A contractor that runs gunnery ranges needs a propeller-driven target drone, flown by radio from the ground. It hires out target flights to gunnery schools. Each drone is launched, shot at, recovered and flown again, often the same day, by crews with hand tools. Ranges are rough ground without a runway, in rain, dust and coastal air. Damaged wings, tails and propellers must be exchangeable on site.

The drone must turn, climb and dive on command, and survive the hardest pull-up that it can reach at full speed. If it loses the command signal or its electrical supply, it must end its flight safely by itself. It must work with the launch car, the command transmitters and the chargers that the ranges already own.

The maker is a light-aircraft firm with sheet-metal, machine, welding and wood shops. It has regular suppliers of plastics and composite mouldings, castings, forgings, extrusions, rubber parts and electrical units.

| Need | Target or limit |
|---|---|
| Yearly volume | 2,000 |
| Size ready to fly | length up to 4.2 m, span up to 3.9 m |
| Launch mass with fuel | up to 145 kg |
| Level speed | at least 330 km/h |
| Time at full power | at least 50 min |
| Launch car | accelerates at 6 g, releases at 45 m/s; two opposed 25 mm side pins, two rear arms 360 mm behind them |
| Signal lost | drive off within 1 s, recovery started within 3 s |
| Sink rate at touchdown | up to 6.5 m/s |
| Command link | 73 MHz, five tones: up, down, left, right, carrier |
| Ground charging | 28 V |

# The design

**What sets the loads**

Against a budget of 113 kg dry, the pieces add up to about 130 kg, and fuel adds 32 kg. That is 162 kg, above the 145 kg limit, so I size the launch and landing for 162 kg. At least 17 kg, and whatever the spar doublers and the other missing parts below add, must come off the pieces, first from the engine castings, mount frame and parachute, by a weight list still to be worked out. A lighter nose moves the balance point aft, so the list must also shift equipment forward.

- Launch: 162 kg × 9.81 × 6 = 9.5 kN, or 4.8 kN at each side pin.
- Pull-up: at 370 km/h the air pressure is 6.47 kPa. The wing stalls at 6.47 × 1.71 m² × 1.15 = 12.7 kN, which is 9 g at 145 kg.
- Recovery: the first parachute pulls 6.47 kPa × 2.54 m² × 0.45 = 7.4 kN.

**1. A wing that flies off the car**

At 162 kg, 1.71 m² stalls at 36 m/s, against release at 45 m/s. A 1.2 m² wing would stall at 43 m/s and leave no room for a gust. A 3.9 m span would fit the limit but lengthen the lever at the root, so I stay at 3.48 m.

The wing is one riveted unit of 1 mm aluminium skins. Moulded composite halves would be smooth, but eight wings a day would need many moulds waiting on their cure.

The 7075-T6 main spars meet on a 40 × 50 mm joiner. Half the lift, less the wing's own inertia, is 5.6 kN. At 675 mm outboard of the bolts it gives 3.8 kN·m, and the trade asks a wing to hold 1.5 times its load. Through its cross holes a joiner 25 mm wide would then bear 705 MPa, against a strength near 560; at 40 mm it bears about 490. Each outer joint screw takes 24 kN at that load. An M8 shears near 22 kN, so I use M10 of grade 10.9, which holds about 35. The parachute's lug, which the joiner passes through, is widened to suit.

The spars are still too weak. At their outer joint screws they carry 3.4 kN·m, or about 550 MPa through the screw and rivet holes before the skins help, against a yield near 500 and a strength near 560. That is 1.0 times the load, not 1.5. They need root doublers, whose thickness, length and rivets have still to be worked out. The model that follows has neither these doublers, nor the lighter pieces of the weight list, nor the fuel valve, stronger aileron servo, screened plug leads, air filter and spar coating asked for below, and all of them hold up its release.

**2. Power for fifty minutes**

Batteries lose: 54 kW for 50 minutes is 45 kWh, or 225 kg at 0.2 kWh/kg. A four-stroke at 9 bar mean pressure needs 1.75 litres, plus valve gear and an oil system that works in any attitude. I choose a 1.63 litre flat-four two-stroke, lubricated by oil in its petrol. It gives 125 N·m at 4,100 rpm, or 54 kW.

The front pair of pistons moves outward while the rear pair moves inward, so a centre disc divides the crankcase into two pumping chambers. Two rotary discs time the inlets. The crankshaft is one forging, which asks for split big ends and a split centre bearing.

Drive is direct. With a 1,084 mm propeller the tips reach 254 m/s at full speed, still below sound, so no gearbox is needed. The pitch of 1.5 m gives 102 m/s at 4,100 rpm. The blades are laminated maple, because a blade that stops upright reaches 310 mm below the keel and must break before the crankshaft bends.

The hub sits on a 1:10 taper. A nut at 350 N·m lets it hold about 800 N·m by friction, with the key in reserve.

**3. The tank as backbone**

A separate tank with 10 mm of space round it would hold 40 litres in this length. Making the 1.2 mm steel fuselage barrel itself the tank gives 45 litres, and the wing, launch and parachute loads enter it directly.

- Two S355 posts, 24 × 3 mm, run through the tank under the front wing bolts and are welded at top and bottom.
- A cross tube of 26 mm bore takes the car's pins. Its load on the bare shell would be 4.8 kN / (32 × 1.2 mm) = 125 MPa, close to the minimum yield of DC01, and a tear would spill petrol. A 1.2 mm doubler, 80 mm across and welded round each end, halves this to 62 MPa. The welded joint still needs a pull test.
- The pickup draws from the aft end, where launch and climb send the fuel. It leaves near the top, so on the ground a hose that breaks at that height loses only about 3 litres of a full tank. In flight the forward-facing vent pressurises the fuel, and a broken hose would still lose it. Keeping it off the hot engine is a need still missed: the tank's outlet must have a valve that shuts by itself at excess flow. Its closing flow has to be worked out, above the 0.75 litres a minute that the engine draws and below the leak at low speed, where it is slow. The valve is then to be tested there, and against the pulses of the carburettor's pump.

**4. Coming down anywhere**

A skid landing at 130 km/h needs smooth ground and a skilled pilot. I choose a parachute: a 1.8 m drogue, then after 4 s an 11.6 m canopy. At 162 kg and a drag coefficient of 0.75 it sinks at 5.7 m/s. The riser ends at a 42CrMo4 lug near the balance point. A 15 mm wide aluminium keel takes the ground.

The hatch pulls 170 N on its latch. A bolt holding that directly would drag with about 34 N, more than its 15 N spring can overcome. A 12:1 lever leaves 14 N on the bolt and about 3 N of drag.

Current holds the bolt out, and losing it releases the hatch. The ignition relay earths the magneto when it drops. A dead battery therefore also stops the engine and opens the hatch, but without a delay between them. After a lost signal, capacitors hold the ignition for 0.6 s and the hatch for 2.4 s.

**5. Steering without a pilot's trim**

One servo moves both ailerons and a slower one the elevator. Both centre themselves when the tone ends. That is simple to fly, but the elevator cannot be left trimmed.

I take a hinge coefficient of 0.01 per degree. At 330 km/h and 15 degrees the two ailerons need 10 N·m. The servo gives 6 N·m × 50/24, rated as 12. At 370 km/h they would need 12.7 N·m, so full travel is missed there, and the aileron servo must be a stronger one than the model has. The elevator needs 13 N·m at 370 km/h and 20 degrees, and has 14. That is too close on an assumed coefficient, so the hinge moments must be measured before either servo is settled.

**6. Keeping the engine in the nose**

With the tank empty, at 130 kg, the hardest pull-up reaches 10 g, and engine and propeller put about 0.9 kN·m on the mount. Over 160 mm of height that is 2.8 kN at each of four rubber isolators. Their steel cores pass through the 4 mm S355 frame to washers, which keep the engine if the rubber fails.

**7. Wires that stay out of trouble**

All servos are fixed to structure, so no wire crosses a moving joint. The loom runs in cushioned clips along the parachute bay and reaches the ignition relay through a conduit in the tank. The spark plugs, their elbows and the magneto's stop lead are screened to protect the receiver. The four plug leads are plain ignition cable, which leaves a risk of interference. Screened leads must replace them, and are not in the model yet. The two fuel hoses have swaged M12 × 1 ends.

**How it is made**

- Crankcase, covers, pistons and cylinders: gravity die castings in A356, which need draft and machining stock. Cylinders are cast round iron liners.
- Crankshaft and rods: forged, then ground where rollers run.
- Cowl, chin and tips: drawn sheet. Rear and wing skins are stretch formed, and frames and ribs flanged over form blocks.
- Keel, rear spars and stern post: extrusions. Longerons and stringers are sawn angle.
- Brackets: laser-cut steel or cut aluminium plate.
- Bought: magneto, carburettor, bearings, servos, solenoid, receiver, battery, parachute.

**Assembly and service**

1. Build engine, tank, wing and tail separately.
2. Bolt the main frame to the tank ring. Add the right skin, then the frames with their equipment, the fin and the loom.
3. Close with the left skin and rivet on the keel.
4. Fit engine, chin, cowl and propeller, then battery, tail and wing.
5. Stow the parachute, shut the hatch and insert the safety pin.

The wing comes off with four bolts, a plug and the riser. The tailplane is held by four M6 screws and the elevator's pushrod, and the propeller by six M8 bolts. The fin's two M6 screws need a long key from under the radio cover. A side door opens the bay behind the engine.

**Check against the brief**

| Target | Verdict |
|---|---|
| 2,000 a year | processes chosen for it; not costed |
| Size | met: 3.73 m long of 4.2 m allowed, 3.48 m span of 3.9 m |
| Launch mass 145 kg | missed: about 162 kg estimated |
| 330 km/h | to be tested; pitch and revs allow 369 |
| 50 min | to be tested; 32 kg at 0.6 kg/kWh gives 59 |
| Launch car | the 25 mm pins fit the 26 mm bore, and the cleats for the arms are 360 mm behind it; the drone is about 17 kg overweight, and the cross-tube joint is to be tested |
| Signal lost | to be tested; the circuit is set for 0.6 s and 2.4 s |
| 6.5 m/s sink | 5.7 worked out; to be tested |
| Command link | frequency and tones met; interference is to be tested once the plug leads are screened |
| Ground charging, 28 V | to be tested with a full charge: the 14 lead-acid cells need about 14 × 2.4 = 34 V, and a step-up regulator built into the 28 V socket gives it |
| Hardest pull-up | missed: at the wing joint the spars hold about 560 / 550 = 1.0 times the load, not 1.5; to be tested once they have their doublers |
| Turn, climb, dive | to be tested with the stronger aileron servo |
| Supply lost | to be tested; drop-out voltages must be worked out so that a fading battery stops the engine before it opens the hatch |
| Rain, dust, coastal air | not shown: the carburettor needs an air filter and the bare 7075 spars and their joiner a protective coat, then spray, dust and salt tests |
| Flown again the same day | to be timed; a flat 6 Ah battery needs at least 4 hours at 1.5 A |

Other weak spots: the balance point moves from about 22 to 30 per cent of mean chord as fuel burns, which needs a flight test. Landing damage to keel, chin and propeller needs drop tests. There is no gyro, so the controller must keep the drone in sight.

design.py (build123d, millimetres) builds the pieces and their assembly, and ends with product, the parts list, where each made piece names the folder of its shop programs. Its other words: bodies: what moves as one, the first standing still; joins: how the copies of a body hold; joints: a tree, each at 0 in the pose drawn; stops: copies that meet at the end of a range; loops: pins that close a linkage; followers: pushed along until they touch; springs: their two ends; cables: drawn only; order: each copy with the way it comes from, and how far; show: about six seconds of the product at work; stands: false if it is held, hung or bolted down; pushed: stays until it is moved on; yearly: how many are made in a year; spec: the ratings, loads, sizes and flows of such a product; drives: what moves each axis; balances: it walks, flies, swims or balances; harnesses: wires and cables with their ends, holds and runs, cut to length. Part 1 of 5:

FILE: design.py
"""+x is forward, z is up, the right wing points to -y."""
from bisect import bisect
from collections import defaultdict
from functools import cache
from math import acos, asin, atan, atan2, copysign, cos, degrees, hypot, pi, radians, sin, sqrt, tan

from build123d import *


X, Y, Z = Vector(1, 0, 0), Vector(0, 1, 0), Vector(0, 0, 1)
RIGHT, LEFT = -1, 1
SIDES = (RIGHT, LEFT)
HAND = {RIGHT: "right", LEFT: "left"}

# ---- Fuselage lines. Stations count forward from the elevator's edge, heights up from the keel.
THRUST_Z, HULL_Z, HULL_R = 232, 204, 178
SKIN, LAP_GAP, BUTT_GAP = 1.2, 0.15, 0.6  # sheet gauge, the room for primer in a lap, and between trimmed edges
LAP = SKIN + LAP_GAP
STERN_X, STERN_HALF = 140, 13
TANK_X0, TANK_X1, COWL_X, NOSE_X = 2190, 2856, 3162, 3604
BELLY_SWEEP = (1350, 5000, 9)  # the belly rises aft of this station, on this radius, to this angle
DECK_Z, DECK_SWEEP = 382, (1150, 5500, 8)
SHOULDER_AFT, SHOULDER_FORE = 160, 50
# station, half width, belly, back, height of the widest line, top of the scoop
NOSE_ROWS = [(3140, 178, 26, 382, 204, 382), (3200, 178, 26, 382, 204, 382), (3260, 177, 26, 381, 207, 387), (3330, 174, 26, 377, 213, 413),
             (3400, 169, 29, 370, 220, 426), (3475, 158, 46, 356, 228, 417), (3530, 141, 84, 343, 232, 349), (3570, 116, 121, 332, 232, 332),
             (3604, 78, 154, 310, 232, 310), (3612, 66, 163, 302, 232, 302)]
SCOOP_HALF, SCOOP_CROWN = 80, 230

# ---- Wing lines: both edges taper, and there is no dihedral
SPAN, TIP_DEPTH = 3480, 22
PANEL = SPAN / 2 - TIP_DEPTH
TRAIL_X, TRAIL_Z, TRAIL_RAKE, ROOT_CHORD, TIP_CHORD = 2010, 396, 3.3, 600, 395
# The section in thousandths of the chord, forward and up from the trailing edge; it is straight aft of the first point.
WING_TOP = [(340, 63), (520, 88), (700, 101), (850, 94), (940, 74), (985, 51), (1000, 26)]
WING_BOTTOM = [(340, -12), (520, -17), (700, -19), (850, -15), (940, -5), (985, 9), (1000, 26)]
WING_SKIN, EDGE_HALF = 1.0, 1.1

CASE_X, CYLINDER_PITCH = 3348, 150
BORE, STROKE, STAGGER, ROD_LENGTH = 81, 79, 38, 160
THROW = STROKE / 2
OUTER_PIN, INNER_PIN = (CYLINDER_PITCH + STAGGER) / 2, (CYLINDER_PITCH - STAGGER) / 2
# side, station, side of the crankpin: the front pair stands at top dead centre, the rear pair at bottom
CYLINDERS = [(RIGHT, OUTER_PIN, RIGHT), (LEFT, INNER_PIN, LEFT), (RIGHT, -INNER_PIN, LEFT), (LEFT, -OUTER_PIN, RIGHT)]
CASE_HALF, CASE_BORE, CASE_WALL, CASE_FLANGE_R, DECK, MOUTH, DECK_PILOT = 160, 154, 6, 96, 98, 110, 116
BASE_BOLTS, COVER_CIRCLE, CARB_BOLTS, THROAT, PULSE_X, PULSE_D, CAST_STOCK = 112, 174, 70, 44, -31, 4, 2.5
COVER_HOLES = [(COVER_CIRCLE / 2 * cos(radians(a + 22.5)), COVER_CIRCLE / 2 * sin(radians(a + 22.5))) for a in range(0, 360, 45)]
BASE_HOLES = [(u * BASE_BOLTS / 2, v * BASE_BOLTS / 2) for u in SIDES for v in SIDES]
SPIGOT, COVER_FLANGE, NOSE_LENGTH, MAGNETO_BOLTS, EAR_R = 37, 12, 75, 78, 17
EARS = [(u * 85, v * 80) for u in SIDES for v in SIDES]
MAIN_D, MAIN_OUTER, MAIN_WIDE, FRONT_BEARING, REAR_SEAL_D, SEAL_WIDE = 35, 72, 17, 46, 62, 10  # bearing 6207, seals DIN 3760
MAIN_SEAT = MAIN_OUTER - 0.05  # P7, for a C3 bearing in aluminium: still tight at 90 C
PIN_D, PIN_GAP, PIN_FILLET, WEB_R, WEB_THICK, CENTRE_D, CENTRE_GAP = 30, 24, 5, 22, 14, 40, 52
CRANK_TAIL, HUB_SEAT, HUB_BORE, HUB_END, CRANK_NOSE, NOSE_THREAD, TAPER, TAPER_X = -166, 238, 28, 348, 372, 24, 1 / 10, (236, 303)
KEY_X, KEY_LONG, KEY_WIDE, KEY_HIGH, KEY_FLOOR, TANG, TANG_DEEP = 283, 32, 8, 7, 11, 8, 6  # key DIN 6885
LOCK_X, LOCK_D, CRANK_LOCKS, NUT_LOCKS = 364, 6, (0, 90), (0, 60, 120)  # a pair of holes lines up every 30 degrees
NEEDLE, RACE_D, RACE_WIDE, RACE_NIP, CARRIER_HALF, CAGE_BOLTS, CAGE_SEAT = 3, 56, 46, 0.08, 27, 112, 20
DOWEL_D, DOWEL_LONG, CARRIER_DOWELS, RACE_PEG = 6, 16, [(s * 15, s * 40) for s in SIDES], 3
VALVE_R, VALVE_THICK, VALVE_FLOAT, VALVE_LAND, VALVE_FLAT, VALVE_COLLAR = 73, 0.8, 0.5, 54, 24, 60
PORT_RADII, PORT_ANGLES, PORT_CORNER, INLET_OPENS, INLET_SHUTS = (33, 70), (30, 130), 9, 125, 60  # degrees before and after top dead centre
ROD_WIDE, SMALL_END, ROD_BOLTS, ROD_SEAT, CAP_DEEP, ROD_DOWEL, WRIST_D, WRIST_LONG, CUP_WIDE = 20, 24, 50, 16, 14, 8, 18, 72, 16
CUP_SEAT = SMALL_END - 0.02  # N6, for the drawn cup HK 1816
CROWN, SKIRT, SKIRT_TOP, RING_HIGH, RING_ROOT, RINGS, WRIST_SEAT = 40, 42, 22, 2, 36.9, (33, 27), WRIST_D - 0.02
FOOT_R, SKIRT_R, LAND_R = ((BORE - play) / 2 for play in (0.2, 0.32, 0.56))  # the piston runs at 150, 200 and 280 C there
PEG_D, PEG_LONG, PEG_FOOT, PEG_ANGLES, CIRCLIP_D, CIRCLIP_AT, CIRCLIP_GROOVE = 1.5, 5, 33.4, (20, -20), 19, 36.1, 1.1  # circlip DIN 472
LINER_D, LINER_FOOT, LINER_TOP, LINER_KEYS, LINER_KEY, CHAMBER_TOP, PLUG_SEAT, BASE_THICK = 88, -16, 143, (98, 114, 130), (6, 0.8), 159, 171, 10
PORT_FLOOR = ROD_LENGTH - THROW + CROWN - DECK
EXHAUST_HIGH, EXHAUST_WIDE, TRANSFER_HIGH, TRANSFER_WIDE, TRANSFER_X, TRANSFER_AIM = 24, 46, 16, 30, 42, 30
FIN_R, BARREL_R, FIRST_FIN, FIN_PITCH, FINS, HEAD_TOP, STUB_LONG = 71, 50, 52, 7.5, 14, 182, 56
TOP_FIN, HEAD_FIN_PITCH, HERRINGBONE = FIRST_FIN + (FINS - 1) * FIN_PITCH, 8.5, 42
PROP_X, PROP_ANGLE, PROP_THICK, PROP_BORE, PROP_CIRCLE, PLATE_D, PLATE_THICK, HUB_FLANGE = 3652, 7, 76, 48, 104, 128, 5, 10
PROP_PITCH = 1500  # 370 km/h at 4100 rpm
# radius, chord, thickness, how much of an aerofoil the section is
BLADE_ROWS = [(0, 86, 136, 0), (20, 86, 133, 0), (60, 84, 104, 0.05), (110, 78, 56, 0.6), (170, 86, 30, 1), (270, 100, 20, 1),
              (380, 91, 14, 1), (470, 66, 10, 1), (520, 42, 7, 1), (542, 16, 4, 1)]
PROP_HOLES = [(PROP_CIRCLE / 2 * cos(radians(a + 30)), PROP_CIRCLE / 2 * sin(radians(a + 30))) for a in range(0, 360, 60)]
NUT_D, NUT_LONG, DOG_WIDE, DOG_DEEP, PLATE_WINDOW, PLATE_WINDOW_R = 46, 34, 12, 8, 28, 44
HUB_LONG, HUB_FACE = HUB_END - HUB_SEAT, PROP_X - PROP_THICK / 2 - CASE_X - HUB_SEAT
MAGNETO_D, MAGNETO_LONG, CARB_HIGH, CARB_FLANGE = 92, 100, 74, (37, 45)
ISOLATOR_D, ISOLATOR_LONG, ISOLATOR_NECK, ISOLATOR_CORE, ISOLATOR_STEM, ISOLATOR_FLANGE = 50, 32, 26, 16, 24, 3
PAD_FREE, PAD_FITTED, SNUBBER_THICK = 10, 9, 4  # the rubber on each side of the mount frame, and the washer that squeezes it


# ---- Steel centre section, which is the fuel tank
TANK_R, TANK_END, FILLER_X, FILLER_D, FILLER_TOP, VENT_X, VENT_END = HULL_R - LAP, 2884, 2775, 44, 392, 2825, 2882
TANK_HEADS, HEAD_FLANGE, RING_THICK, RING_BORE, TANK_BOLT_R, CAP_THREAD, CAP_SEAL = (2384, 2852), 14, 4, 284, 154, 36, 2  # 45 litres
CONDUIT, CONDUIT_D, OUTLET, FUEL_D, VENT_D, VENT_Z, VENT_BEND = (100, 270), 16, (-35, 338), 8, 6, 396, 12
PICKUP_Z, PICKUP_BEND, BAFFLE_X, BAFFLE_TOP, UNION_D, UNION_THREAD, UNION_LONG, NIPPLE_LONG = 34, 24, 2490, 130, 12, 9, 21, 20
LAUNCH_X, LAUNCH_D, LAUNCH_LONG, LAUNCH_PAD, STRAKE_X, STRAKE_LONG, STRAKE_D, STRAKE_ANGLE = 2455, 32, 372, 80, 2196, 654, 6, 20
WING_BOLT_Y, POST_D, POST_BORE, POST_TOP, POST_HEAD, POST_COLLAR = 125, 24, 18, 392, 32, 4

# ---- Forward fuselage and nose
FIREWALL_X, MOUNT_X, RIVET_RINGS, RING_RIVETS, COWL_SCREW_X = 3066, 3140, (2871, 3078, 3155), 24, 3170
MOUNT_THICK, MOUNT_FLANGE, MOUNT_WINDOW, FILTER, SKIN_SEAM = 4, 37, (110, 172, 12), (0, 338), 300
DOOR_X, DOOR_ANGLES, DOOR_LAP = (2882, 3045), (139, 224), 18
STRINGER_PITCH, STRINGERS = 30, {"long": (2975, 6, [231]), "short": (3115, 2, [171, 216, 231])}  # middle, rivets, angles on the right side
STIFFENER_X, STIFFENER_WIDE, STIFFENER_RIVETS = 3055, 14, 9
OPENING_R, STUB_NOTCH, STUB_INNER, STRAP_X, STRAP_R = 80, 78, 147, 3550, 110
LUG_THICK, WING_LUG_THICK, LUG_EYE, NOSE_LUG_Z, WING_LUG_Z = 3, 5, 16, 407, 479

# ---- Rear fuselage
FRAMES, FRAME_THICK, FRAME_FLANGE, FRAME_RIVETS = (420, 665, 1368, 1940, TANK_X0), 1.5, 22, 14
HEAVY_FRAME = 3  # the frames that carry the fin and the joint with the tank
FRAME_GAUGE = {k: HEAVY_FRAME if k in (1, len(FRAMES)) else FRAME_THICK for k in range(1, len(FRAMES) + 1)}
LONGERON_Z, LONGERON_X, LONGERON_LEG, LONGERON_PITCH, LONGERON_HOLES = (242, 286), 468, 15, 60, 29
COVER_X, COVER_LOW, HATCH_X, HATCH_LOW, HATCH_STEP, PANEL_LAP = (692, 1376), 277, (1412, 1948), 329, (45, 18), 13
SILL_X, SILL_Z, SILL_RIVET_Z, SILL_RIVETS = (1440, 1870), (316, 338), 323, 8
KEEL_X, KEEL_WIDE, KEEL_HIGH, SKID_END, KEEL_CROSS_BOLTS = (215, 3191), 15, 25.8, 3445, (872, 912)
KEEL_SLOT, KEEL_FLANGE, WING_WELL = 2.8, 16, (2006, 2135, 2166)
CLEAT_X, CLEAT_LONG, CLEAT_LEG, CLEAT_RIVETS, GUARD_X, GUARD_Z, GUARD_D, GUARD_BEND = 2095, 90, 25, (-32, 0, 32), 96, 218, 14, 21
DOUBLER_R, DOUBLER_ARC, DOUBLER_RIVETS = 170, 28, [(u, s * 11) for u in (-32, -10) for s in SIDES]  # along it, and in degrees round it
TRAY_Z, BAY_FLOOR, BAY_TOP, BAY_INSET, LOOM_Z, GROMMET_HOLE = 130, 100, 325, 20, 212, 14
STERN_POST, SADDLE_THICK, KNEE_THICK, KNEE_DEEP, KNEE_TOP, KNEE_BOLTS = (134, 164, 170, 230), 20, 12, 18, 396.5, (345, 363)
STUD_X, STUD_Z, STUD_D, STUD_SHOULDER, HATCH_GAP, HOOK_R, HOOK_SLOPE = 1388, LONGERON_Z[1], 5.5, 2.5, 0.6, 10, 54  # shoulder screw DIN 923 M4
LEVER_Z, LEVER_THICK, LEVER_ARMS, LEVER_TAIL, LEVER_UNDER, LEVER_RISE, LEVER_SWING, TONGUE_BAR = 315, 2, (10, 120), 134, 4, 5, 50, 3
GUIDE_R, GUIDE_WIDE, LEVER_HOLE = 50, 16, STUD_D + 0.2  # the lever's slotted arm
LATCH_D, LATCH_STROKE, SAFETY_STROKE, RISER_Y, RISER_D = 5, 5, 40, -84, 12
BEAM_LEG, BEAM_HALF, BEAM_GAUGE, BEAM_RIVETS, TONGUE_RIVETS = 20, 72, 11, (-64, -36, 36, 64), (0, 14)

# ---- Wing structure and ailerons
SPAR_AT, SPAR_THICK, SPAR_FLANGE, SPAR_END, REAR_SPAR_X, REAR_SPAR_THICK, REAR_SPAR_FLANGE = 0.68, 3, 34, 1700, 2118, 1.5, 18
SPAR_BEND, SPAR_GAUGE = 4 * SPAR_THICK, 24
SPAR_RIVETS, RIB_CLEAT, RIB_CLEAT_GAUGE, RIB_CLEAT_PITCH = [*range(30, 755, 25), *range(755, SPAR_END - 10, 40)], 20, 12, 10
SPLICE_X, SPLICE_HALF, SPLICE_GAUGE, SPLICE_RIVETS = (2030, 2562), 18, 11, (*range(2175, 2400, 50), 2475, 2512, 2550)
RIBS, RIB_FLANGE, RIB_X, TIP_SKIRT, TIP_X = [220 + 286 * k for k in range(6)], 16, 2139, 15, 2140
JOINER, REAR_JOINER, REAR_BOLT_X, JOINER_BEND = (40, 50, 200), (30, 15, 145), 2150, 600  # width, height, half span
AILERON_X, AILERON_Y, AILERON_LONG, AILERON_TRAVEL, AILERON_HINGES = 2100, 1260, 808, 15, (62, 850, 1670)
CONTROL_R, CONTROL_CHORD, SHAFT_D, BUSH_D, BLOCK_THICK, HINGE_ARM, RIB_RIVETS = 11, 90, 12, 14, 10, 18, (0, -45)
AILERON_HORN, SERVO_ARM, ARM_THICK, LINK_LONG, LINK_Y, AILERON_SERVO, ELEVATOR_SERVO_Z = 50, 24, 5, 79, 41, (2025, 347), 268
SERVO_FOOT, SERVO_HALF, SERVO_SQUARE, SERVO_HOLES = 90, 31, 8, [(u * 20, v * 22) for u in SIDES for v in SIDES]
ROD_END, BALL_WIDE, STUD_LONG = 27, 8, 45  # rod end M5, ISO 12240-4

# ---- Tail
TAIL_Z, TAIL_LEAD, TAIL_SPAN, ELEVATOR_X, DROOP, ELEVATOR_TRAVEL, ELEVATOR_HORN, HORN_RAKE = 312, 372, 1270, 92, 10, 20, 72, 35
TAIL_SPARS, TAIL_SPAR, TAIL_BOLTS, ELEVATOR_HINGES, ELEVATOR_RIBS = (ELEVATOR_X + HINGE_ARM, 290), (15, 25, 1.5), [(x, s * y) for x, y in ((190, 10), (270, 14)) for s in SIDES], (-450, -5, 450), (30, 461, 630)
TAIL_HALF, TAIL_NOSE = TAIL_SPAR[1] / 2 + LAP_GAP + WING_SKIN, (5, 15, 200)  # nose radius, half angle, and the radius behind it
FIN_OUTLINE = [(116, 330, 3), (388, 330), (544, 351.8, 5000), (694, 364.8, 3), (335, 800, 120), (186, 750, 40)]
# How full the fin is: along its chord from the aft edge, and up its height
FIN_SECTION = [(-0.1, 0), (0.03, 0), (0.2, 0.6), (0.42, 1), (0.76, 1), (0.88, 0.7), (0.98, 0), (1.1, 0)]
FIN_TAPER = [(320, 1), (590, 1), (675, 0.62), (735, 0), (795, 0)]
FIN_POST, FIN_POST_Z = (40, 16), (276, 590)

# ---- Radio and supply
BATTERY_X, BATTERY, RECEIVER_Z, RECEIVER, BOBBIN = 930, (270, 90, 95), 150, (180, 140, 150), 15
BOARD_X, BOARD, STANDOFF, PILLAR = 1220, (140, 110, 1.6), 8, 30
BOX_POSTS, BOARD_POSTS = [(u * 64, v) for u in SIDES for v in (-49, 24)], [(u, 50) for u in (-64, 0, 64)]
BOARD_PLUGS = {"J1": (-50, 39), "J3": (-27, 39), "J2": (5, 39), "J4": (42, 39)}  # supply, elevator, receiver, main loom
SWITCH_X, CHARGE_X, AERIAL_X, AERIAL_Z, CLIP_X = 1090, 1150, (540, 2060), 264, (1450, 1585, 1720, 1855)
CUT_OUT_AT, CUT_OUT_SIZE, CUT_OUT_HOLES = (85, 100), 28, [(s * 20, 0) for s in SIDES]

def eased(rows, x):
    """The row at x on curves that pass through the rows and never overshoot them."""
    rates = [[(v - u) / (b[0] - a[0]) for u, v in zip(a, b)] for a, b in zip(rows, rows[1:])]
    slopes = [rates[0], *([2 * p * q / (p + q) if p * q > 0 else 0 for p, q in zip(a, b)] for a, b in zip(rates, rates[1:])), rates[-1]]
    k = min(max(bisect([r[0] for r in rows], x) - 1, 0), len(rows) - 2)
    h = rows[k + 1][0] - rows[k][0]
    t = (x - rows[k][0]) / h
    return [(1 + 2 * t) * (1 - t) ** 2 * a + t * (1 - t) ** 2 * h * p + t * t * (3 - 2 * t) * b + t * t * (t - 1) * h * q
            for a, b, p, q in zip(rows[k], rows[k + 1], slopes[k], slopes[k + 1])][1:]


def spaced(first, last, count):
    return [first + (last - first) * k / (count - 1) for k in range(count)]


def swept(x, start, radius, angle):
    """Rise of a line that is level ahead of start, then an arc, then straight."""
    run, arc = max(start - x, 0), radius * sin(radians(angle))
    return radius - sqrt(radius ** 2 - min(run, arc) ** 2) + max(run - arc, 0) * tan(radians(angle))


SIDE_SLOPE = (HULL_R - STERN_HALF) / (TANK_X0 - STERN_X)


def hull(x, inset=0.0):
    """Rear fuselage at x: half width, belly, deck and shoulder radius. Its sides are flat, its belly is a half circle."""
    half = STERN_HALF + SIDE_SLOPE * (x - STERN_X)
    shoulder = SHOULDER_AFT + (SHOULDER_FORE - SHOULDER_AFT) * (x - STERN_X) / (TANK_X0 - STERN_X)
    return (half - inset, HULL_Z - HULL_R + swept(x, *BELLY_SWEEP) + inset, DECK_Z - swept(x, *DECK_SWEEP) - inset,
            ((half - 2) ** -6 + shoulder ** -6) ** (-1 / 6) - inset)


def nose_point(x, angle):
    """The nose's outside at x; the angle runs from the left side over the top."""
    half, belly, back, mid, scoop = eased(NOSE_ROWS, x)
    y, rise = half * cos(radians(angle)), sin(radians(angle))
    if rise <= 0:
        return Vector(x, y, mid + (mid - belly) * rise)
    z, hump = mid + (back - mid) * rise, max(scoop - back, 0)
    return Vector(x, y, z + (hump + (back - z - y * y / (2 * SCOOP_CROWN)) * hump / 70) * rise / (1 + (y / SCOOP_HALF) ** 12))


def nose_normal(x, angle):
    return (nose_point(x, angle + 0.2) - nose_point(x, angle - 0.2)).cross(nose_point(x + 1, angle) - nose_point(x - 1, angle)).normalized()


def nose_line(x, way, inset):
    """The upper (way 1) or lower (way -1) half of the nose's section, inset under the outside."""
    points, short = [], degrees(BUTT_GAP / 2 / eased(NOSE_ROWS, x)[0])
    for angle in spaced(short * way, (180 - short) * way, 41 if way > 0 else 17):
        n = nose_normal(x, angle)
        points.append(nose_point(x, angle) - Vector(0, n.Y, n.Z) * (inset / (1 - n.X ** 2)))
    return [Edge.make_spline(points, parameters=spaced(0, 1, len(points)))]


def closed(*lines):
    """A closed wire through chains of edges and single points, joined by straight lines. Every chain after the first is run backward."""
    edges, ends = [], []
    for line in lines:
        if isinstance(line, list):
            ends += [line[0] @ 0, line[-1] @ 1][::-1 if edges else 1]
            edges += line
        else:
            ends += [Vector(line)] * 2
    links = [Edge.make_line(a, b) for a, b in zip(ends[1::2], ends[2::2] + ends[:1]) if (a - b).length > 1e-6]
    return Wire(edges + links)


def hull_line(x, inset, side=LEFT):
    """Half the rear fuselage's section, from the keel flange to the middle of the deck."""
    half, belly, deck, shoulder = hull(x, inset)
    web, bend = SKIN + 0.05 - inset, 2.5 + inset
    turn = asin((web + bend) / (half + bend))
    at = lambda y, z: Vector(x, side * y, z)
    mid, root = belly + half, belly + half - (half + bend) * cos(turn)
    knee = at(half * sin(turn), mid - half * cos(turn))
    return [Edge.make_line(at(web, belly - inset - KEEL_FLANGE), at(web, root)),
            Edge.make_tangent_arc(at(web, root), Z, knee),
            Edge.make_three_point_arc(knee, at(half * sin(1), mid - half * cos(1)), at(half, mid)),
            Edge.make_line(at(half, mid), at(half, deck - shoulder)),
            Edge.make_tangent_arc(at(half, deck - shoulder), Z, at(half - shoulder, deck)),
            Edge.make_line(at(half - shoulder, deck), at(0.2, deck))]


def chord(y):
    return ROOT_CHORD + (TIP_CHORD - ROOT_CHORD) * abs(y) / PANEL


def rake(y):
    """How far the trailing edge has come forward at y."""
    return abs(y) * tan(radians(TRAIL_RAKE))


def wing_x(y, share):
    return TRAIL_X + rake(y) + share * chord(y)


@cache
def wing_line(y, way, inset=0.0, short=0.0):
    """The wing's top (way 1) or bottom (way -1) at y, from the trailing edge to the nose."""
    rows, c = WING_TOP if way > 0 else WING_BOTTOM, chord(y) / 1000
    points = [Vector(wing_x(y, u / 1000), y, TRAIL_Z + v * c + way * EDGE_HALF * (u < 1000)) for u, v in [(0, 0), *rows]]
    knots = [-sqrt(1 - u / 1000) for u, v in rows]
    ends = [(points[1] - points[0]).normalized() * (-2000 * c * knots[0]), Z * (-way * 175 * c)]
    curve = Edge.make_spline(points[1:], ends, parameters=knots, scale=False)
    places, last = [1 - (1 - t) ** 2.5 for t in spaced(0, 1, 17)], 1 - short / curve.length
    inward = lambda t: Y.cross(curve % t) * (way * inset)
    fine = [curve @ (t * last) + inward(t * last) for t in places]
    return [Edge.make_line(points[0] + inward(0), fine[0]),
            Edge.make_spline(fine, [curve % 0 * curve.length, curve % last * curve.length], parameters=places, scale=False)]


def hull_point(x, girth, side):
    """The girth runs 0 to 1 round the belly, to 2 up the side, to 3 over the shoulder and to 4 across the deck."""
    half, belly, deck, shoulder = hull(x)
    t = girth % 1
    c, s = cos(t * pi / 2), sin(t * pi / 2)
    y, z = [(half * s, belly + half * (1 - c)), (half, (belly + half) * (1 - t) + (deck - shoulder) * t),
            (half - shoulder * (1 - c), deck - shoulder * (1 - s)), ((half - shoulder) * (1 - t), deck)][int(girth)]
    return Vector(x, side * y, z)


def hull_seat(x, girth, side):
    ahead = hull_point(x + 1, girth, side) - hull_point(x - 1, girth, side)
    upward = hull_point(x, girth + 0.001, side) - hull_point(x, girth - 0.001, side)
    return Plane(hull_point(x, girth, side), ahead, upward.cross(ahead) * side)


def side_seat(x, z, side):
    return Plane((x, side * hull(x)[0], z), (1, side * SIDE_SLOPE, 0), (-SIDE_SLOPE, side, 0))


def back_line(x, inset, low=None):
    """The rear fuselage's section from the right side over the deck to the left; low: where it starts, if above the belly."""
    half, belly, deck, shoulder = hull(x, inset)
    at, low = lambda y, z: Vector(x, y, z), low or belly + half
    return [Edge.make_line(at(-half, low), at(-half, deck - shoulder)), Edge.make_tangent_arc(at(-half, deck - shoulder), Z, at(shoulder - half, deck)),
            Edge.make_line(at(shoulder - half, deck), at(half - shoulder, deck)), Edge.make_tangent_arc(at(half - shoulder, deck), Y, at(half, deck - shoulder)),
            Edge.make_line(at(half, deck - shoulder), at(half, low))]


def hull_ring(x, inset):
    back = back_line(x, inset)
    return Wire([*back, Edge.make_tangent_arc(back[-1] @ 1, -Z, back[0] @ 0)])


def ray(angle):
    return Y * cos(radians(angle)) + Z * sin(radians(angle))


def ring_seat(x, angle, radius=HULL_R):
    return Plane(Vector(x, 0, HULL_Z) + ray(angle) * radius, X, ray(angle))


def place_of(edge, x):
    """How far along an edge that runs forward it reaches x."""
    return bisect(range(2 ** 16), x, key=lambda k: edge.position_at(k / 2 ** 16).X) / 2 ** 16


def wing_seat(x, y, way, inset=0.0):
    line = wing_line(y, way, inset)
    edge = line[x > (line[0] @ 1).X]
    t = place_of(edge, x)
    apex = copysign(PANEL * ROOT_CHORD / (ROOT_CHORD - TIP_CHORD), y)
    outboard = Vector(wing_x(apex, 0), apex, TRAIL_Z) - edge @ t
    return Plane(edge @ t, edge % t, (edge % t).cross(outboard) * copysign(1, way * y))


def spar_x(y):
    return wing_x(y, SPAR_AT)


SWEEP = atan((spar_x(0) - spar_x(PANEL)) / PANEL)
TOP_SLOPE, BOTTOM_SLOPE = (degrees(atan(rows[0][1] / rows[0][0])) for rows in (WING_TOP, WING_BOTTOM))
MEAN_SLOPE, WEDGE = (TOP_SLOPE + BOTTOM_SLOPE) / 2, (TOP_SLOPE - BOTTOM_SLOPE) / 2
POST_X = spar_x(WING_BOLT_Y) - 12.5  # ahead of the joiner's middle, so that the posts clear the tank's rear head
AILERON_Z = TRAIL_Z + (AILERON_X - TRAIL_X) * tan(radians(MEAN_SLOPE))
RAKED = {side: Pos(X=AILERON_X) * Rot(Z=-side * TRAIL_RAKE) * Pos(X=-AILERON_X) for side in SIDES}  # swings all that runs along the trailing edge


def spar_plane(side):
    """The aft face of a main spar's web: u runs outboard, the normal forward."""
    return Plane((spar_x(0), 0, 0), (-sin(SWEEP), side * cos(SWEEP), 0), (cos(SWEEP), side * sin(SWEEP), 0))


def outline(points, plane=Plane.XY):
    """A sketch through the corners (u, v) or (u, v, radius)."""
    corners, edges, ends = [Vector(p[0], p[1]) for p in points], [], []
    for k, p in enumerate(points):
        at = corners[k]
        back, ahead = (corners[k - 1] - at).normalized(), (corners[(k + 1) % len(points)] - at).normalized()
        reach = p[2] / tan(acos(back.dot(ahead)) / 2) if len(p) > 2 else 0
        ends.append((at + back * reach, at + ahead * reach))
        if reach:
            edges.append(Edge.make_tangent_arc(ends[-1][0], -back, ends[-1][1]))
    edges += [Edge.make_line(a[1], b[0]) for a, b in zip(ends, ends[1:] + ends[:1]) if (a[1] - b[0]).length > 1e-6]
    return plane.location * Face(Wire(edges))


def corners_of(wide, high, radius, at=(0, 0)):
    return [(at[0] + u * wide / 2, at[1] + v * high / 2, *([radius] if radius else [])) for u, v in ((-1, -1), (1, -1), (1, 1), (-1, 1))]


def oblong(wide, high, radius, plane=Plane.XY, at=(0, 0)):
    return outline(corners_of(wide, high, radius, at), plane)


def disc(d, plane=Plane.XY, at=(0, 0)):
    return plane.location * Pos(*at) * Face(Wire.make_circle(d / 2))


def turned(profile, plane=Plane.XY, mode=Mode.ADD):
    """Revolves the corners (radius, height) about the plane's normal."""
    return revolve(outline(profile, Plane(plane.origin, plane.x_dir, -plane.y_dir)), Axis(plane.origin, plane.z_dir), mode=mode)


def raised(sketch, way, mode=Mode.ADD):
    """Extrudes a sketch along a vector."""
    return extrude(sketch, amount=way.length, dir=way.normalized(), mode=mode)


def drilled(d, depth, plane=Plane.XY, points=((0, 0),), tap=None):
    """Holes that go down from the plane and end in the drill's point. tap: thread diameter and depth."""
    mouth = [(tap[0] / 2, 0), (tap[0] / 2, -tap[1]), (d / 2, -tap[1])] if tap else [(d / 2, 0)]
    drill = Solid.revolve(outline([(0, 0), *mouth, (d / 2, -depth), (0, -depth - 0.3 * d)], Plane.XZ), 360, Axis.Z)
    add([plane.location * Pos(*p) * drill for p in points], mode=Mode.SUBTRACT)


def block(x0, x1, y0, y1, z0, z1):
    return Solid.make_box(abs(x1 - x0), abs(y1 - y0), abs(z1 - z0), Plane((min(x0, x1), min(y0, y1), min(z0, z1))))


def sleeve(bore, outer, length, chamfer_by=0.0):
    """A plain ring, tube or pin that stands on z = 0."""
    r, c = outer / 2, chamfer_by
    with BuildPart() as ring:
        turned([(bore / 2, 0), *([(r - c, 0), (r, c), (r, length - c), (r - c, length)] if c else [(r, 0), (r, length)]), (bore / 2, length)])
    return ring.part


def facing(origin, normal, along=None):
    return Plane(origin, along, normal) if along else Plane(origin, z_dir=normal)


def spots(plane, points):
    return [plane.shift_origin(plane.from_local_coords(p)) for p in points]


def turned_over(plane):
    return Plane(plane.origin, plane.x_dir, -plane.z_dir)


def folded(points, plane, thick, flanges):
    """Sheet whose base is an anticlockwise outline on the plane. flanges: {side: (outside length, angle, inside radius)}, bent toward the normal."""
    raised(outline(points, plane), plane.z_dir * thick)
    for k, (length, angle, r) in flanges.items():
        a, b = (plane.from_local_coords(points[i % len(points)][:2]) for i in (k, k + 1))
        out, c, s, back = (b - a).normalized().cross(plane.z_dir), cos(radians(angle)), sin(radians(angle)), tan(radians(angle / 2))
        u, v = (r + thick) * back + length * c, length * s
        section = [(0, 0), ((r + thick) * back, 0, r + thick), (u, v), (u - thick * s, v + thick * c), (r * back, thick, r), (0, thick)]
        raised(outline(section, Plane(a, out, out.cross(plane.z_dir))), b - a)


def rolled(radius, x0, x1, start, arc=359.95, height=HULL_Z):
    """Sheet rolled about a fore-and-aft axis, from the angle start over the top."""
    strip = outline([(x0, radius - SKIN), (x1, radius - SKIN), (x1, radius), (x0, radius)], Plane(Z * height, X, X.cross(ray(start))))
    revolve(strip, Axis(Z * height, X), arc)


def skinned(line, stations, inset, thick):
    """Sheet lofted through the sections line(station, inset)."""
    lofted = Solid.make_loft([closed(line(s, inset), line(s, inset + thick)) for s in stations], len(stations) == 2)
    add(Solid(Shell([Face(face.outer_wire()) if face.is_planar else face for face in lofted.faces()])))


def punched(d, *seats, depth=8):
    add([seat.location * Solid.make_cylinder(d / 2, depth + 3, Plane.XY.offset(-depth)) for seat in seats], mode=Mode.SUBTRACT)


def pierced(piece):
    """Cuts the holes that the fastenings ask of a piece."""
    add([seat.location * Solid.make_cylinder(d / 2, depth + 3, facing(Z * -depth, Z, Y)) for seat, d, depth in HOLES[piece]], mode=Mode.SUBTRACT)


# ======== Engine

def deck_plane(side, x):
    """A cylinder's seat on the crankcase: its normal points outward, its v up."""
    return Plane((x, side * DECK, 0), X * -side, Y * side)


def crankcase_outside():
    """Gravity die casting, parted on the upright plane through the crankshaft."""
    end, wall, top = CASE_HALF + CAST_STOCK, CASE_BORE / 2 + CASE_WALL, DECK + CAST_STOCK
    half = [(wall, CASE_HALF - 23, 4), (CASE_FLANGE_R, CASE_HALF - 17), (CASE_FLANGE_R, end - 0.5), (0, end + 3)]
    with BuildPart() as case:
        turned([*half, *[(p[0], -p[1], *p[2:]) for p in half[::-1]]], Plane.YZ)
        for side, x, _ in CYLINDERS:
            seat = deck_plane(side, x).offset(-DECK)
            turned([(0, 20), (66, 20), (64, top), (0, top)], seat)
            for u, v in BASE_HOLES:
                turned([(0, 36), (11.5, 36), (9.5, top), (0, top)], seat.shift_origin(seat.from_local_coords((u, v))))
        pad = CASE_FLANGE_R + CAST_STOCK
        roof = Solid.extrude(outline([(-50, 60), (50, 60), (50, pad - 0.8), (0, pad + 0.8), (-50, pad - 0.8)], Plane.YZ.offset(-40)), X * 80)
        add(Solid.extrude(Face(Wire([Edge.make_ellipse(*CARB_FLANGE)])), Z * 110) & roof)  # carburettor pad
        turned([(0, -70), (22, -70), (20, -CASE_FLANGE_R - CAST_STOCK), (0, -CASE_FLANGE_R - CAST_STOCK - 0.6)])  # boss of the locating screw
    return case.part


def crankcase_core(prints=30):
    with BuildPart() as core:
        raised(disc(CASE_BORE - 2 * CAST_STOCK, Plane.YZ.offset(-CASE_HALF - prints)), X * 2 * (CASE_HALF + prints))
        for side, x, _ in CYLINDERS:
            raised(disc(MOUTH, deck_plane(side, x).offset(prints)), Y * -side * (DECK + prints - 30))
        raised(disc(THROAT - 4), Z * (CASE_FLANGE_R + prints))
    return core.part


def make_crankcase():
    with BuildPart() as case:
        add(crankcase_outside())
        add(crankcase_core(), mode=Mode.SUBTRACT)
        half = [(CASE_BORE / 2, CASE_HALF - 1), (CASE_BORE / 2 + 1, CASE_HALF), (140, CASE_HALF), (140, CASE_HALF + 10), (0, CASE_HALF + 10)]
        turned([*half, *[(r, -z) for r, z in half[::-1]]], Plane.YZ, Mode.SUBTRACT)
        for side in SIDES:
            add(block(-200, 200, side * DECK, side * 120, -90, 90), mode=Mode.SUBTRACT)
            add(block(-50, 50, -50, 50, side * CASE_FLANGE_R, side * 120), mode=Mode.SUBTRACT)
            drilled(5, 16, facing(X * side * CASE_HALF, X * side, Y), COVER_HOLES, tap=(6, 14))
        for side, x, _ in CYLINDERS:
            raised(disc(DECK_PILOT, deck_plane(side, x)), Y * -side * 5, Mode.SUBTRACT)
            drilled(6.8, 22, deck_plane(side, x), BASE_HOLES, tap=(8, 18))
        top = Plane.XY.offset(CASE_FLANGE_R)
        raised(disc(THROAT, top), Z * -30, Mode.SUBTRACT)
        drilled(6.8, 18, top, [(0, s * CARB_BOLTS / 2) for s in SIDES], tap=(8, 15))
        drilled(PULSE_D, 24, top, [(PULSE_X, 0)])  # the rear crank chamber works the carburettor's pump through it
        drilled(10, 24, facing(Z * -CASE_FLANGE_R, -Z))
    return case.part


def cover_casting(length, ears):
    """A dished end cover with a bearing hub, z outward from the crankcase's end."""
    s, rim = CAST_STOCK, CASE_BORE / 2
    with BuildPart() as cover:
        turned([(29, -SPIGOT - s), (rim + s - 1, -SPIGOT - s), (rim + s + 0.5, -s), (CASE_FLANGE_R, -s), (CASE_FLANGE_R - 0.6, COVER_FLANGE + s),
                (rim - 6, COVER_FLANGE + s), (rim - 8, 9 - SPIGOT, 5), (47, 9 - SPIGOT, 5), (47 - (length + SPIGOT) / 30, length + s),
                (29 - (length + SPIGOT) / 30, length + s)])
        for u, v in ears:
            arm = Plane(Z * -s, Vector(u, v), Z)
            lug = lambda less: [(80, less - 30), (hypot(u, v) + EAR_R - less, less - EAR_R, 14), (hypot(u, v) + EAR_R - less, EAR_R - less, 14), (80, 30 - less)]
            loft([outline(lug(0), arm), outline(lug(0.6), arm.offset(COVER_FLANGE + 2 * s))], ruled=True)
    return cover.part


def end_cover(length, ears, bore):
    rim = CASE_BORE / 2 - 0.03
    with BuildPart() as cover:
        add(cover_casting(length, ears))
        turned([(MAIN_SEAT / 2, MAIN_WIDE - SPIGOT), (MAIN_SEAT / 2, 1 - SPIGOT), (MAIN_SEAT / 2 + 1, -SPIGOT), (rim - 1, -SPIGOT), (rim, 1 - SPIGOT), (rim, 0),
                (150, 0), (150, COVER_FLANGE), (60, COVER_FLANGE), *([(60, length)] if length > COVER_FLANGE else []), *bore], mode=Mode.INTERSECT)
        drilled(6.6, 20, Plane.XY.offset(COVER_FLANGE), COVER_HOLES)
        if ears:
            drilled(11, 20, Plane.XY.offset(COVER_FLANGE), ears)
            drilled(5, 16, Plane.XY.offset(length), [(s * MAGNETO_BOLTS / 2, 0) for s in SIDES], tap=(6, 13))
    return cover.part


def make_nose_housing():
    r, waist = MAIN_SEAT / 2, REAR_SEAL_D / 2 + 1
    return end_cover(NOSE_LENGTH, [], [(r + 1, NOSE_LENGTH), (r, NOSE_LENGTH - 1), (r, FRONT_BEARING), (waist, FRONT_BEARING), (waist, MAIN_WIDE - SPIGOT)])


def make_rear_cover():
    r = REAR_SEAL_D / 2
    return end_cover(COVER_FLANGE, EARS, [(r + 1, COVER_FLANGE), (r, COVER_FLANGE - 1), (r, MAIN_WIDE - SPIGOT)])


def polar(radius, angle):
    return radius * cos(radians(angle)), radius * sin(radians(angle))


def inlet_port():
    with BuildSketch() as port:
        Circle(PORT_RADII[1])
        Circle(PORT_RADII[0], mode=Mode.SUBTRACT)
        add(outline([(0, 0), *[polar(CASE_BORE, a) for a in PORT_ANGLES]]), mode=Mode.INTERSECT)
        fillet(port.vertices(), PORT_CORNER)
    return port.face()


RACE_SEAT, PEG_FLOOR = RACE_D - RACE_NIP, RACE_D / 2 - RACE_PEG + DOWEL_LONG + 1


def centre_half(upper):
    """Half of the disc that parts the two crank chambers and nips the centre race, z up from the joint. The upper half leads the mixture to both valve discs."""
    wide, joint_face = CARRIER_HALF, facing((0, 0, 0), -Z, X)
    with BuildPart() as half:
        r, bore = CASE_BORE / 2 - 0.03, RACE_SEAT / 2
        turned([(bore + 1, -wide), (r - 1, -wide), (r, 1 - wide), (r, wide - 1), (r - 1, wide), (bore + 1, wide), (bore, wide - 1), (bore, 1 - wide)], Plane.YZ)
        split(bisect_by=Plane.XY)
        bolts = [(0, s * CAGE_BOLTS / 2) for s in SIDES]
        drilled(DOWEL_D + 0.02 * upper, DOWEL_LONG / 2 + 1, joint_face, [(u, -v if upper else v) for u, v in CARRIER_DOWELS])
        if upper:
            raised(disc(THROAT, Plane.XY.offset(sum(PORT_RADII) / 2)), Z * 50, Mode.SUBTRACT)
            raised(Plane.YZ.offset(-wide).location * inlet_port(), X * 2 * wide, Mode.SUBTRACT)
            drilled(6.8, 22, joint_face, bolts, tap=(8, 18))
        else:
            for at in bolts:
                turned([(0, 0), (4.25, 0), (4.25, CAGE_SEAT), (7.5, CAGE_SEAT), (7.5, 80), (0, 80)], Plane((*at, 0)), Mode.SUBTRACT)
            raised(disc(10.2, Plane.XY.offset(r - 14)), Z * 20, Mode.SUBTRACT)
            drilled(DOWEL_D, PEG_FLOOR, joint_face)
    return half.part


def make_centre_bearing_top():
    return centre_half(True)


def make_centre_bearing_bottom():
    return centre_half(False)


VALVE_EDGES = (PORT_ANGLES[1] - INLET_SHUTS, PORT_ANGLES[0] + INLET_OPENS)
VALVE_MOUTH = sum(VALVE_EDGES) / 2


def make_valve_disc():
    """It floats on the crankshaft's land, driven by the flat, and the chamber's pressure lays it on the port. Its mouth passes over the centre journal."""
    with BuildPart() as valve:
        with BuildSketch():
            Circle(VALVE_R)
            add(disc(VALVE_LAND + 0.4) - oblong(VALVE_LAND, 10, 0, at=(0, -VALVE_FLAT - 5.2)), mode=Mode.SUBTRACT)
            add(outline([(0, 0), *[polar(2 * VALVE_R, a) for a in VALVE_EDGES]]), mode=Mode.SUBTRACT)
            Rectangle(VALVE_R, CENTRE_D + 1, VALVE_MOUTH, (Align.MIN, Align.CENTER), Mode.SUBTRACT)
        extrude(amount=VALVE_THICK)
    return valve.part


# Each web: its two faces, and the centres that it joins. The inner and the outer web balance each other.
CRANK_WEBS = [(INNER_PIN - PIN_GAP / 2 - WEB_THICK, INNER_PIN - PIN_GAP / 2, 0, THROW), (INNER_PIN + PIN_GAP / 2, OUTER_PIN - PIN_GAP / 2, -THROW, THROW),
              (OUTER_PIN + PIN_GAP / 2, OUTER_PIN + PIN_GAP / 2 + WEB_THICK, -THROW, 0)]
SHOULDER, VALVE_SHOULDER = CASE_HALF - SPIGOT, CARRIER_HALF + VALVE_THICK + VALVE_FLOAT
COLLAR_BACK = [(VALVE_COLLAR / 2, VALVE_SHOULDER + 4.5), (WEB_R - 2, VALVE_SHOULDER + 12), (0, VALVE_SHOULDER + 12)]


def taper_r(x):
    return (MAIN_D - (x - TAPER_X[0]) * TAPER) / 2


CRANK_FRONT = [(21, SHOULDER), (MAIN_D / 2, SHOULDER), *[(taper_r(x), x) for x in TAPER_X], (NOSE_THREAD / 2, TAPER_X[1] + 4),
               (NOSE_THREAD / 2, CRANK_NOSE - 1.5), (NOSE_THREAD / 2 - 1.5, CRANK_NOSE)]
CRANK_REAR = [(21, SHOULDER), (MAIN_D / 2, SHOULDER), (MAIN_D / 2, -CRANK_TAIL - 2), (MAIN_D / 2 - 1, -CRANK_TAIL)]
CRANK_DRAFT = 3.5
CRANK_LOCK_SEATS = [facing(X * LOCK_X + ray(90 + a) * NOSE_THREAD / 2, ray(90 + a)) for a in CRANK_LOCKS]


def crank_web(end, k):
    """The cheeks keep the forging's draft."""
    x0, x1, y0, y1 = CRANK_WEBS[k]
    high = WEB_R + 1
    lean = high * tan(radians(CRANK_DRAFT))
    faces = [(x0 + 0.8 + lean, high), (x0 + 0.8, 0), (x0 + 0.8 + lean, -high), (x1 - 0.8 - lean, -high), (x1 - 0.8, 0), (x1 - 0.8 - lean, high)]
    cheek = oblong(y1 - y0 + 2 * WEB_R, 2 * WEB_R, WEB_R, Plane.YZ, ((y0 + y1) / 2, 0))
    return Solid.extrude(cheek, X * end * 200) & Solid.extrude(outline([(end * x, z) for x, z in faces], Plane.XZ.offset(100)), Y * 200)


def journal(d, x, gap, y):
    r, collar = d / 2, d / 2 + PIN_FILLET + 0.5
    half = [(r, gap / 2, PIN_FILLET), (collar, gap / 2), (collar, gap / 2 + 3), (0, gap / 2 + 3)]
    turned([*half, *[(p[0], -p[1], *p[2:]) for p in half[::-1]]], facing((x, y, 0), X, Y))


def make_crankshaft():
    with BuildPart() as crank:
        journal(CENTRE_D, 0, CENTRE_GAP, 0)
        for end, profile in ((1, CRANK_FRONT), (-1, CRANK_REAR)):
            axis = facing((0, 0, 0), X * end, Y)
            for k in range(len(CRANK_WEBS)):
                add(crank_web(end, k))
            turned([(0, CENTRE_GAP / 2), (VALVE_LAND / 2, CENTRE_GAP / 2), (VALVE_LAND / 2, VALVE_SHOULDER), (VALVE_COLLAR / 2, VALVE_SHOULDER), *COLLAR_BACK], axis)
            add(block(0, end * 40, -30, 30, -end * VALVE_FLAT, -end * 40), mode=Mode.SUBTRACT)  # flat that drives the valve disc
            turned([(0, SHOULDER - 5), (21, SHOULDER - 5), *profile, (0, profile[-1][1])], axis)
            turned([(0, 0), (3, 0), (0, -3 * sqrt(3))], axis.offset(profile[-1][1]), Mode.SUBTRACT)  # centre hole
        for _, x, pin in CYLINDERS:
            journal(PIN_D, x, PIN_GAP, pin * THROW)
        raised(oblong(KEY_LONG, KEY_WIDE, KEY_WIDE / 2, Plane.XY.offset(KEY_FLOOR), (KEY_X, 0)), Z * 10, Mode.SUBTRACT)
        add(block(CRANK_TAIL, CRANK_TAIL + TANG_DEEP, -20, 20, TANG / 2, 20), mode=Mode.SUBTRACT)  # tang that drives the magneto
        add(block(CRANK_TAIL, CRANK_TAIL + TANG_DEEP, -20, 20, -TANG / 2, -20), mode=Mode.SUBTRACT)
        punched(LOCK_D, *CRANK_LOCK_SEATS, depth=NOSE_THREAD + 3)
    return crank.part


ROD_OUTLINE = [(-32, -1.5), (32, -1.5), (32, ROD_SEAT + 1.5, 2), (20, ROD_SEAT + 1.5, 3), (12, 32, 20), (9, ROD_LENGTH - 22, 20), (18, ROD_LENGTH - 9, 12),
               (18, ROD_LENGTH + 18, 16), (-18, ROD_LENGTH + 18, 16), (-18, ROD_LENGTH - 9, 12), (-9, ROD_LENGTH - 22, 20), (-12, 32, 20),
               (-20, ROD_SEAT + 1.5, 3), (-32, ROD_SEAT + 1.5, 2)]
CAP_OUTLINE = [(-32, -1.5), (32, -1.5), (32, CAP_DEEP, 3), (22, CAP_DEEP, 3), (13, 25.5, 18), (-13, 25.5, 18), (-22, CAP_DEEP, 3), (-32, CAP_DEEP, 3)]
FORGE_DRAFT, FORGE_STOCK = 6, 1


def drawn_in(points, by):
    """An anticlockwise outline with each side moved inward."""
    out = []
    for k, p in enumerate(points):
        a, b, c = (Vector(*points[(k + i) % len(points)][:2]) for i in (-1, 0, 1))
        m, n = Z.cross(b - a).normalized(), Z.cross(c - b).normalized()
        at = b + (m + n) * (by / (1 + m.dot(n)))
        out.append((at.X, at.Y, *p[2:]))
    return out


def rod_forging(points):
    high = ROD_WIDE / 2 + FORGE_STOCK
    with BuildPart() as blank:
        top = drawn_in(points, high * tan(radians(FORGE_DRAFT)))
        loft([outline(top, Plane.XY.offset(-high)), outline(points), outline(top, Plane.XY.offset(high))], ruled=True)
        if points is ROD_OUTLINE:
            for way in SIDES:  # flutes of the I-section
                at = (0, ROD_LENGTH / 2 + 4)
                flute = Solid.make_loft([oblong(9, 100, 4, Plane.XY.offset(way * 2.5), at).wire(), oblong(12, 103, 5.5, Plane.XY.offset(way * (high + 1)), at).wire()])
                add(flute.fillet(2.5, flute.edges().group_by(Axis((0, 0, 0), Z * way))[0]), mode=Mode.SUBTRACT)
    return blank.part


def big_end_half(points):
    """A dowel sleeve round each screw keeps the two halves of the roller track in line."""
    add(rod_forging(points))
    add(block(-40, 40, 0, 200, -ROD_WIDE / 2, ROD_WIDE / 2), mode=Mode.INTERSECT)
    raised(disc(PIN_D + 2 * NEEDLE, Plane.XY.offset(-ROD_WIDE)), Z * 2 * ROD_WIDE, Mode.SUBTRACT)
    drilled(ROD_DOWEL, ROD_DOWEL / 2 + 0.6, facing((0, 0, 0), -Y, X), [(s * ROD_BOLTS / 2, 0) for s in SIDES])


def make_connecting_rod():
    with BuildPart() as rod:
        big_end_half(ROD_OUTLINE)
        drilled(CUP_SEAT, 30, Plane.XY.offset(15), [(0, ROD_LENGTH)])
        for s in SIDES:  # seats of the cap screws
            raised(oblong(30, 8, 4, Plane.XY.offset(-15), (s * (ROD_BOLTS / 2 + 6), ROD_SEAT + 4)), Z * 30, Mode.SUBTRACT)
        drilled(6.2, 20, facing(Y * ROD_SEAT, Y, X), [(s * ROD_BOLTS / 2, 0) for s in SIDES])
    return rod.part


def make_rod_cap():
    with BuildPart() as cap:
        big_end_half(CAP_OUTLINE)
        drilled(6, 20, facing((0, 0, 0), -Y, X), [(s * ROD_BOLTS / 2, 0) for s in SIDES])
    return cap.part


def piston_core():
    """The piston's inside: a turned hollow that leaves the two pin bosses standing up to the crown."""
    with BuildPart() as core:
        turned([(0, -SKIRT - 1), (37, -SKIRT - 1), (35.5, 10), (32, 20), (31, CROWN - 7, 5), (0, CROWN - 7)])
        for s in SIDES:
            boss = lambda r, y: outline([(-r, -r, r - 0.5), (r, -r, r - 0.5), (r + 2, CROWN), (-r - 2, CROWN)], Plane.XZ.offset(y))
            wedge = [(s * (ROD_WIDE / 2 + 1.6), -20), (s * 50, -20), (s * 50, CROWN), (s * (ROD_WIDE / 2 + 0.2), CROWN)]
            add(Solid.extrude(boss(14, 0), Y * s * 45) & Solid.extrude(outline(wedge, Plane.YZ.offset(-30)), X * 60), mode=Mode.SUBTRACT)
    return core.part


PEGS = [facing((X * PEG_FOOT).rotate(Axis.Z, a) + Z * (z + RING_HIGH / 2), X.rotate(Axis.Z, a), Z) for a, z in zip(PEG_ANGLES, RINGS)]

def make_piston():
    """Pegs keep the gaps of the rings on the side that has no port; circlips keep the pin in when the piston is hot."""
    with BuildPart() as piston:
        turned([(0, -SKIRT), (FOOT_R, -SKIRT), (SKIRT_R, SKIRT_TOP), (LAND_R, SKIRT_TOP + 2), (LAND_R, CROWN - 0.6), (LAND_R - 0.6, CROWN), (0, CROWN)])
        add(piston_core(), mode=Mode.SUBTRACT)
        for z in RINGS:
            turned([(RING_ROOT, z), (BORE / 2, z), (BORE / 2, z + RING_HIGH), (RING_ROOT, z + RING_HIGH)], mode=Mode.SUBTRACT)
        drilled(WRIST_SEAT, 100, facing(Y * 50, Y))
        for s, peg in zip(SIDES, PEGS):
            raised(disc(CIRCLIP_D, facing(Y * s * CIRCLIP_AT, Y * s)), Y * s * CIRCLIP_GROOVE, Mode.SUBTRACT)
            drilled(PEG_D, PEG_LONG, peg.offset(PEG_LONG))
    return piston.part


def make_piston_pin():
    return sleeve(11, WRIST_D, WRIST_LONG, 0.8)


# Loop scavenging: both transfers aim at the wall opposite the exhaust. The normals point outward.
TRANSFERS = [facing((s * TRANSFER_X, 0, PORT_FLOOR + TRANSFER_HIGH / 2), (X * s).rotate(Axis.Z, -s * TRANSFER_AIM), Z) for s in SIDES]


def liner_outside():
    outer, (wide, deep) = LINER_D / 2, LINER_KEY
    keys = [corner for z in LINER_KEYS for corner in ((outer, z), (outer - deep, z), (outer - deep, z + wide), (outer, z + wide))]
    return [(outer, LINER_FOOT), *keys, (outer, LINER_TOP)]


def make_cylinder_liner():
    """Cast iron; the barrel is cast round it and into its three grooves. One exhaust window below, and a transfer window fore and aft."""
    r = BORE / 2
    with BuildPart() as liner:
        turned([(r + 1.5, LINER_FOOT), *liner_outside(), (r, LINER_TOP), (r, LINER_FOOT + 4)])
        raised(oblong(EXHAUST_WIDE, EXHAUST_HIGH, 6, Plane.XZ, (0, PORT_FLOOR + EXHAUST_HIGH / 2)), Y * -50, Mode.SUBTRACT)
        for port in TRANSFERS:
            raised(oblong(TRANSFER_HIGH, TRANSFER_WIDE, 6, port.offset(-20)), port.z_dir * 30, Mode.SUBTRACT)
    return liner.part


STUB = Plane((0, -LINER_D / 2, PORT_FLOOR + EXHAUST_HIGH / 2), X, -Y)
DIE_STOCK = 0.6


def head_fin(gap, side):
    """One arm of the herringbone on the head; gap is its distance from the spark plug."""
    along = Vector(-cos(radians(HERRINGBONE)), side * sin(radians(HERRINGBONE)))
    across = Vector(along.Y * side, -along.X * side)
    outer = sqrt((FIN_R - 4) ** 2 - gap ** 2)
    inner = max((5 - gap * abs(across.Y)) / abs(along.Y), sqrt(24 ** 2 - gap ** 2) if abs(gap) < 20 else -outer)
    dome = lambda u: eased([(0, HEAD_TOP), (42, HEAD_TOP), (58, HEAD_TOP - 8), (FIN_R - 4, TOP_FIN + 9)], hypot(u, gap))[0]
    profile = outline([(inner - 0.8, TOP_FIN + 0.6), (outer + 0.5, TOP_FIN + 0.6), *[(u, dome(u)) for u in spaced(outer, inner, 9)]], Plane(across * (gap - 3), along, along.cross(Z)))
    wedge = outline([(-2.2, TOP_FIN), (2.2, TOP_FIN), (1.3, HEAD_TOP + 1), (-1.3, HEAD_TOP + 1)], Plane(across * gap - along * 80, across, across.cross(Z)))
    return Solid.extrude(profile, across * 6) & Solid.extrude(wedge, along * 160)


@cache
def cylinder_outside():
    """Gravity die casting with its head; z outward from the crankcase, the exhaust stub toward -y."""
    fin = lambda z: outline([(-75, z - 1.4), (0, z - 2.1), (75, z - 1.4), (75, z + 1.4), (0, z + 2.1), (-75, z + 1.4)], Plane.XZ.offset(75))
    corner = BASE_BOLTS / 2 + 10
    edge = [(corner, -corner, 10), (corner, corner, 10), (14, FIN_R), (-14, FIN_R)]
    with BuildPart() as fins:
        raised([fin(FIRST_FIN + k * FIN_PITCH) for k in range(FINS)], Y * 150)
        raised(disc(2 * FIN_R), Z * HEAD_TOP, Mode.INTERSECT)
    with BuildPart() as barrel:
        raised(outline([*edge, *[(-p[0], -p[1], *p[2:]) for p in edge]], Plane.XY.offset(-DIE_STOCK)), Z * 20)
        raised(outline([(-70, BASE_THICK + DIE_STOCK), (0, BASE_THICK + 2), (70, BASE_THICK + DIE_STOCK), (70, 30), (-70, 30)], Plane.XZ.offset(80)), Y * 160, Mode.SUBTRACT)
        turned([(0, -4), (DECK_PILOT / 2 + 0.4, -4), (DECK_PILOT / 2 + DIE_STOCK, 0), (BARREL_R, 0), (BARREL_R, TOP_FIN + 0.3),
                (32, CHAMBER_TOP + 3, 30), (15, CHAMBER_TOP + 6), (14, PLUG_SEAT + DIE_STOCK), (0, PLUG_SEAT + DIE_STOCK)])
        bulge = lambda z: outline([(59, -28, 9), (59, 21, 9), (0, 26), (-59, 21, 9), (-59, -28, 9), (0, -31)], Plane.XY.offset(z))
        raised(bulge(5), Z * (FIRST_FIN + 4 * FIN_PITCH - 5))  # round the transfer passages
        stub = lambda u, v: [(-u, -v, 2), (0, -v - 0.6), (u, -v, 2), (u, v, 2), (0, v + 0.6), (-u, v, 2)]
        loft([outline(stub(EXHAUST_WIDE / 2 + 12, 2 * FIN_PITCH + 0.8), STUB.offset(-14)), outline(stub(EXHAUST_WIDE / 2 + 4.5, 2 * FIN_PITCH), STUB.offset(STUB_LONG))])
        add(fins.part)
        add([head_fin(HEAD_FIN_PITCH * k, side) for k in range(-4, 8) for side in SIDES])
    return barrel.part


def transfer_plan(side, outer, more, z):
    """A transfer passage seen along the cylinder; its side walls have the aim of its window."""
    half, slope = (TRANSFER_WIDE / 2 + more) / cos(radians(TRANSFER_AIM)), tan(radians(TRANSFER_AIM))
    corners = [(30, -1), (outer, -1, 2), (outer, 1, 2), (30, 1)]
    return outline([(side * x, (TRANSFER_X - x) * slope + way * half, *r) for x, way, *r in corners[::side]], Plane.XY.offset(z))


def cylinder_core():
    """The room of the liner, the combustion chamber and the two transfer passages."""
    with BuildPart() as core:
        turned([(0, LINER_FOOT), *liner_outside(), (BORE / 2, LINER_TOP), (22, CHAMBER_TOP, 30), (0, CHAMBER_TOP)])
        for side in SIDES:
            loft([transfer_plan(side, 54.5, 1.5, -10), transfer_plan(side, 53, 0.5, PORT_FLOOR + 4), transfer_plan(side, 45, 0.3, PORT_FLOOR + TRANSFER_HIGH + 0.3)], ruled=True)
    return core.part


def exhaust_core(reach=110):
    rows = [(-18, 0.6, 0.6), (1, 0.6, 0.6), (STUB_LONG, 2, 0), (reach, 2, 0)]  # distance from the liner, and how much wider and higher than its window
    return Solid.make_loft([oblong(EXHAUST_WIDE + wider, EXHAUST_HIGH + higher, 6, STUB.offset(z)).outer_wire() for z, wider, higher in rows], True)


def make_cylinder():
    with BuildPart() as cylinder:
        add(cylinder_outside())
        add([cylinder_core(), exhaust_core()], mode=Mode.SUBTRACT)
        pilot = DECK_PILOT / 2 - 0.04
        turned([(FIN_R + 1, BASE_THICK), (110, BASE_THICK), (110, 16), (FIN_R + 1, 16)], mode=Mode.SUBTRACT)  # seats of the screws
        turned([(pilot - 0.5, -10), (110, -10), (110, 0), (pilot, 0), (pilot, -3.5), (pilot - 0.5, -4)], mode=Mode.SUBTRACT)
        turned([(0, 150), (7, 150), (7, PLUG_SEAT), (15, PLUG_SEAT), (15, HEAD_TOP), (0, HEAD_TOP)], mode=Mode.SUBTRACT)  # spark plug M14 x 1.25
        drilled(9, 14, Plane.XY.offset(BASE_THICK + 1), BASE_HOLES)
    return cylinder.part


def blade_section(y):
    wide, thick, foil = eased(BLADE_ROWS, y)
    twist, points = pi / 2 + (atan2(PROP_PITCH, 2 * pi * y) - pi / 2) * foil, []
    for k in range(24):
        c, s = cos(k * pi / 12), sin(k * pi / 12)
        full = 0.45 + 0.55 * foil
        u = wide / 2 * copysign(abs(round(c, 9)) ** full, c)
        v = thick / 2 * (copysign(abs(round(s, 9)) ** full, s) * (1 + 0.35 * foil * c) + 0.5 * foil * (s * s - 0.5))
        points.append(Vector(v * sin(twist) - u * cos(twist), y, u * sin(twist) + v * cos(twist)))
    points *= 2
    tangent = lambda k: (8 * (points[k + 1] - points[k - 1]) - (points[k + 2] - points[k - 2])) / 12
    # four strakes, which meet at a faint crease
    return Wire([Edge.make_spline(points[k:k + 7], [tangent(k).rotate(Axis.Y, 0.5), tangent(k + 6).rotate(Axis.Y, -0.5)], parameters=list(range(7)), scale=False)
                 for k in range(0, 24, 6)])
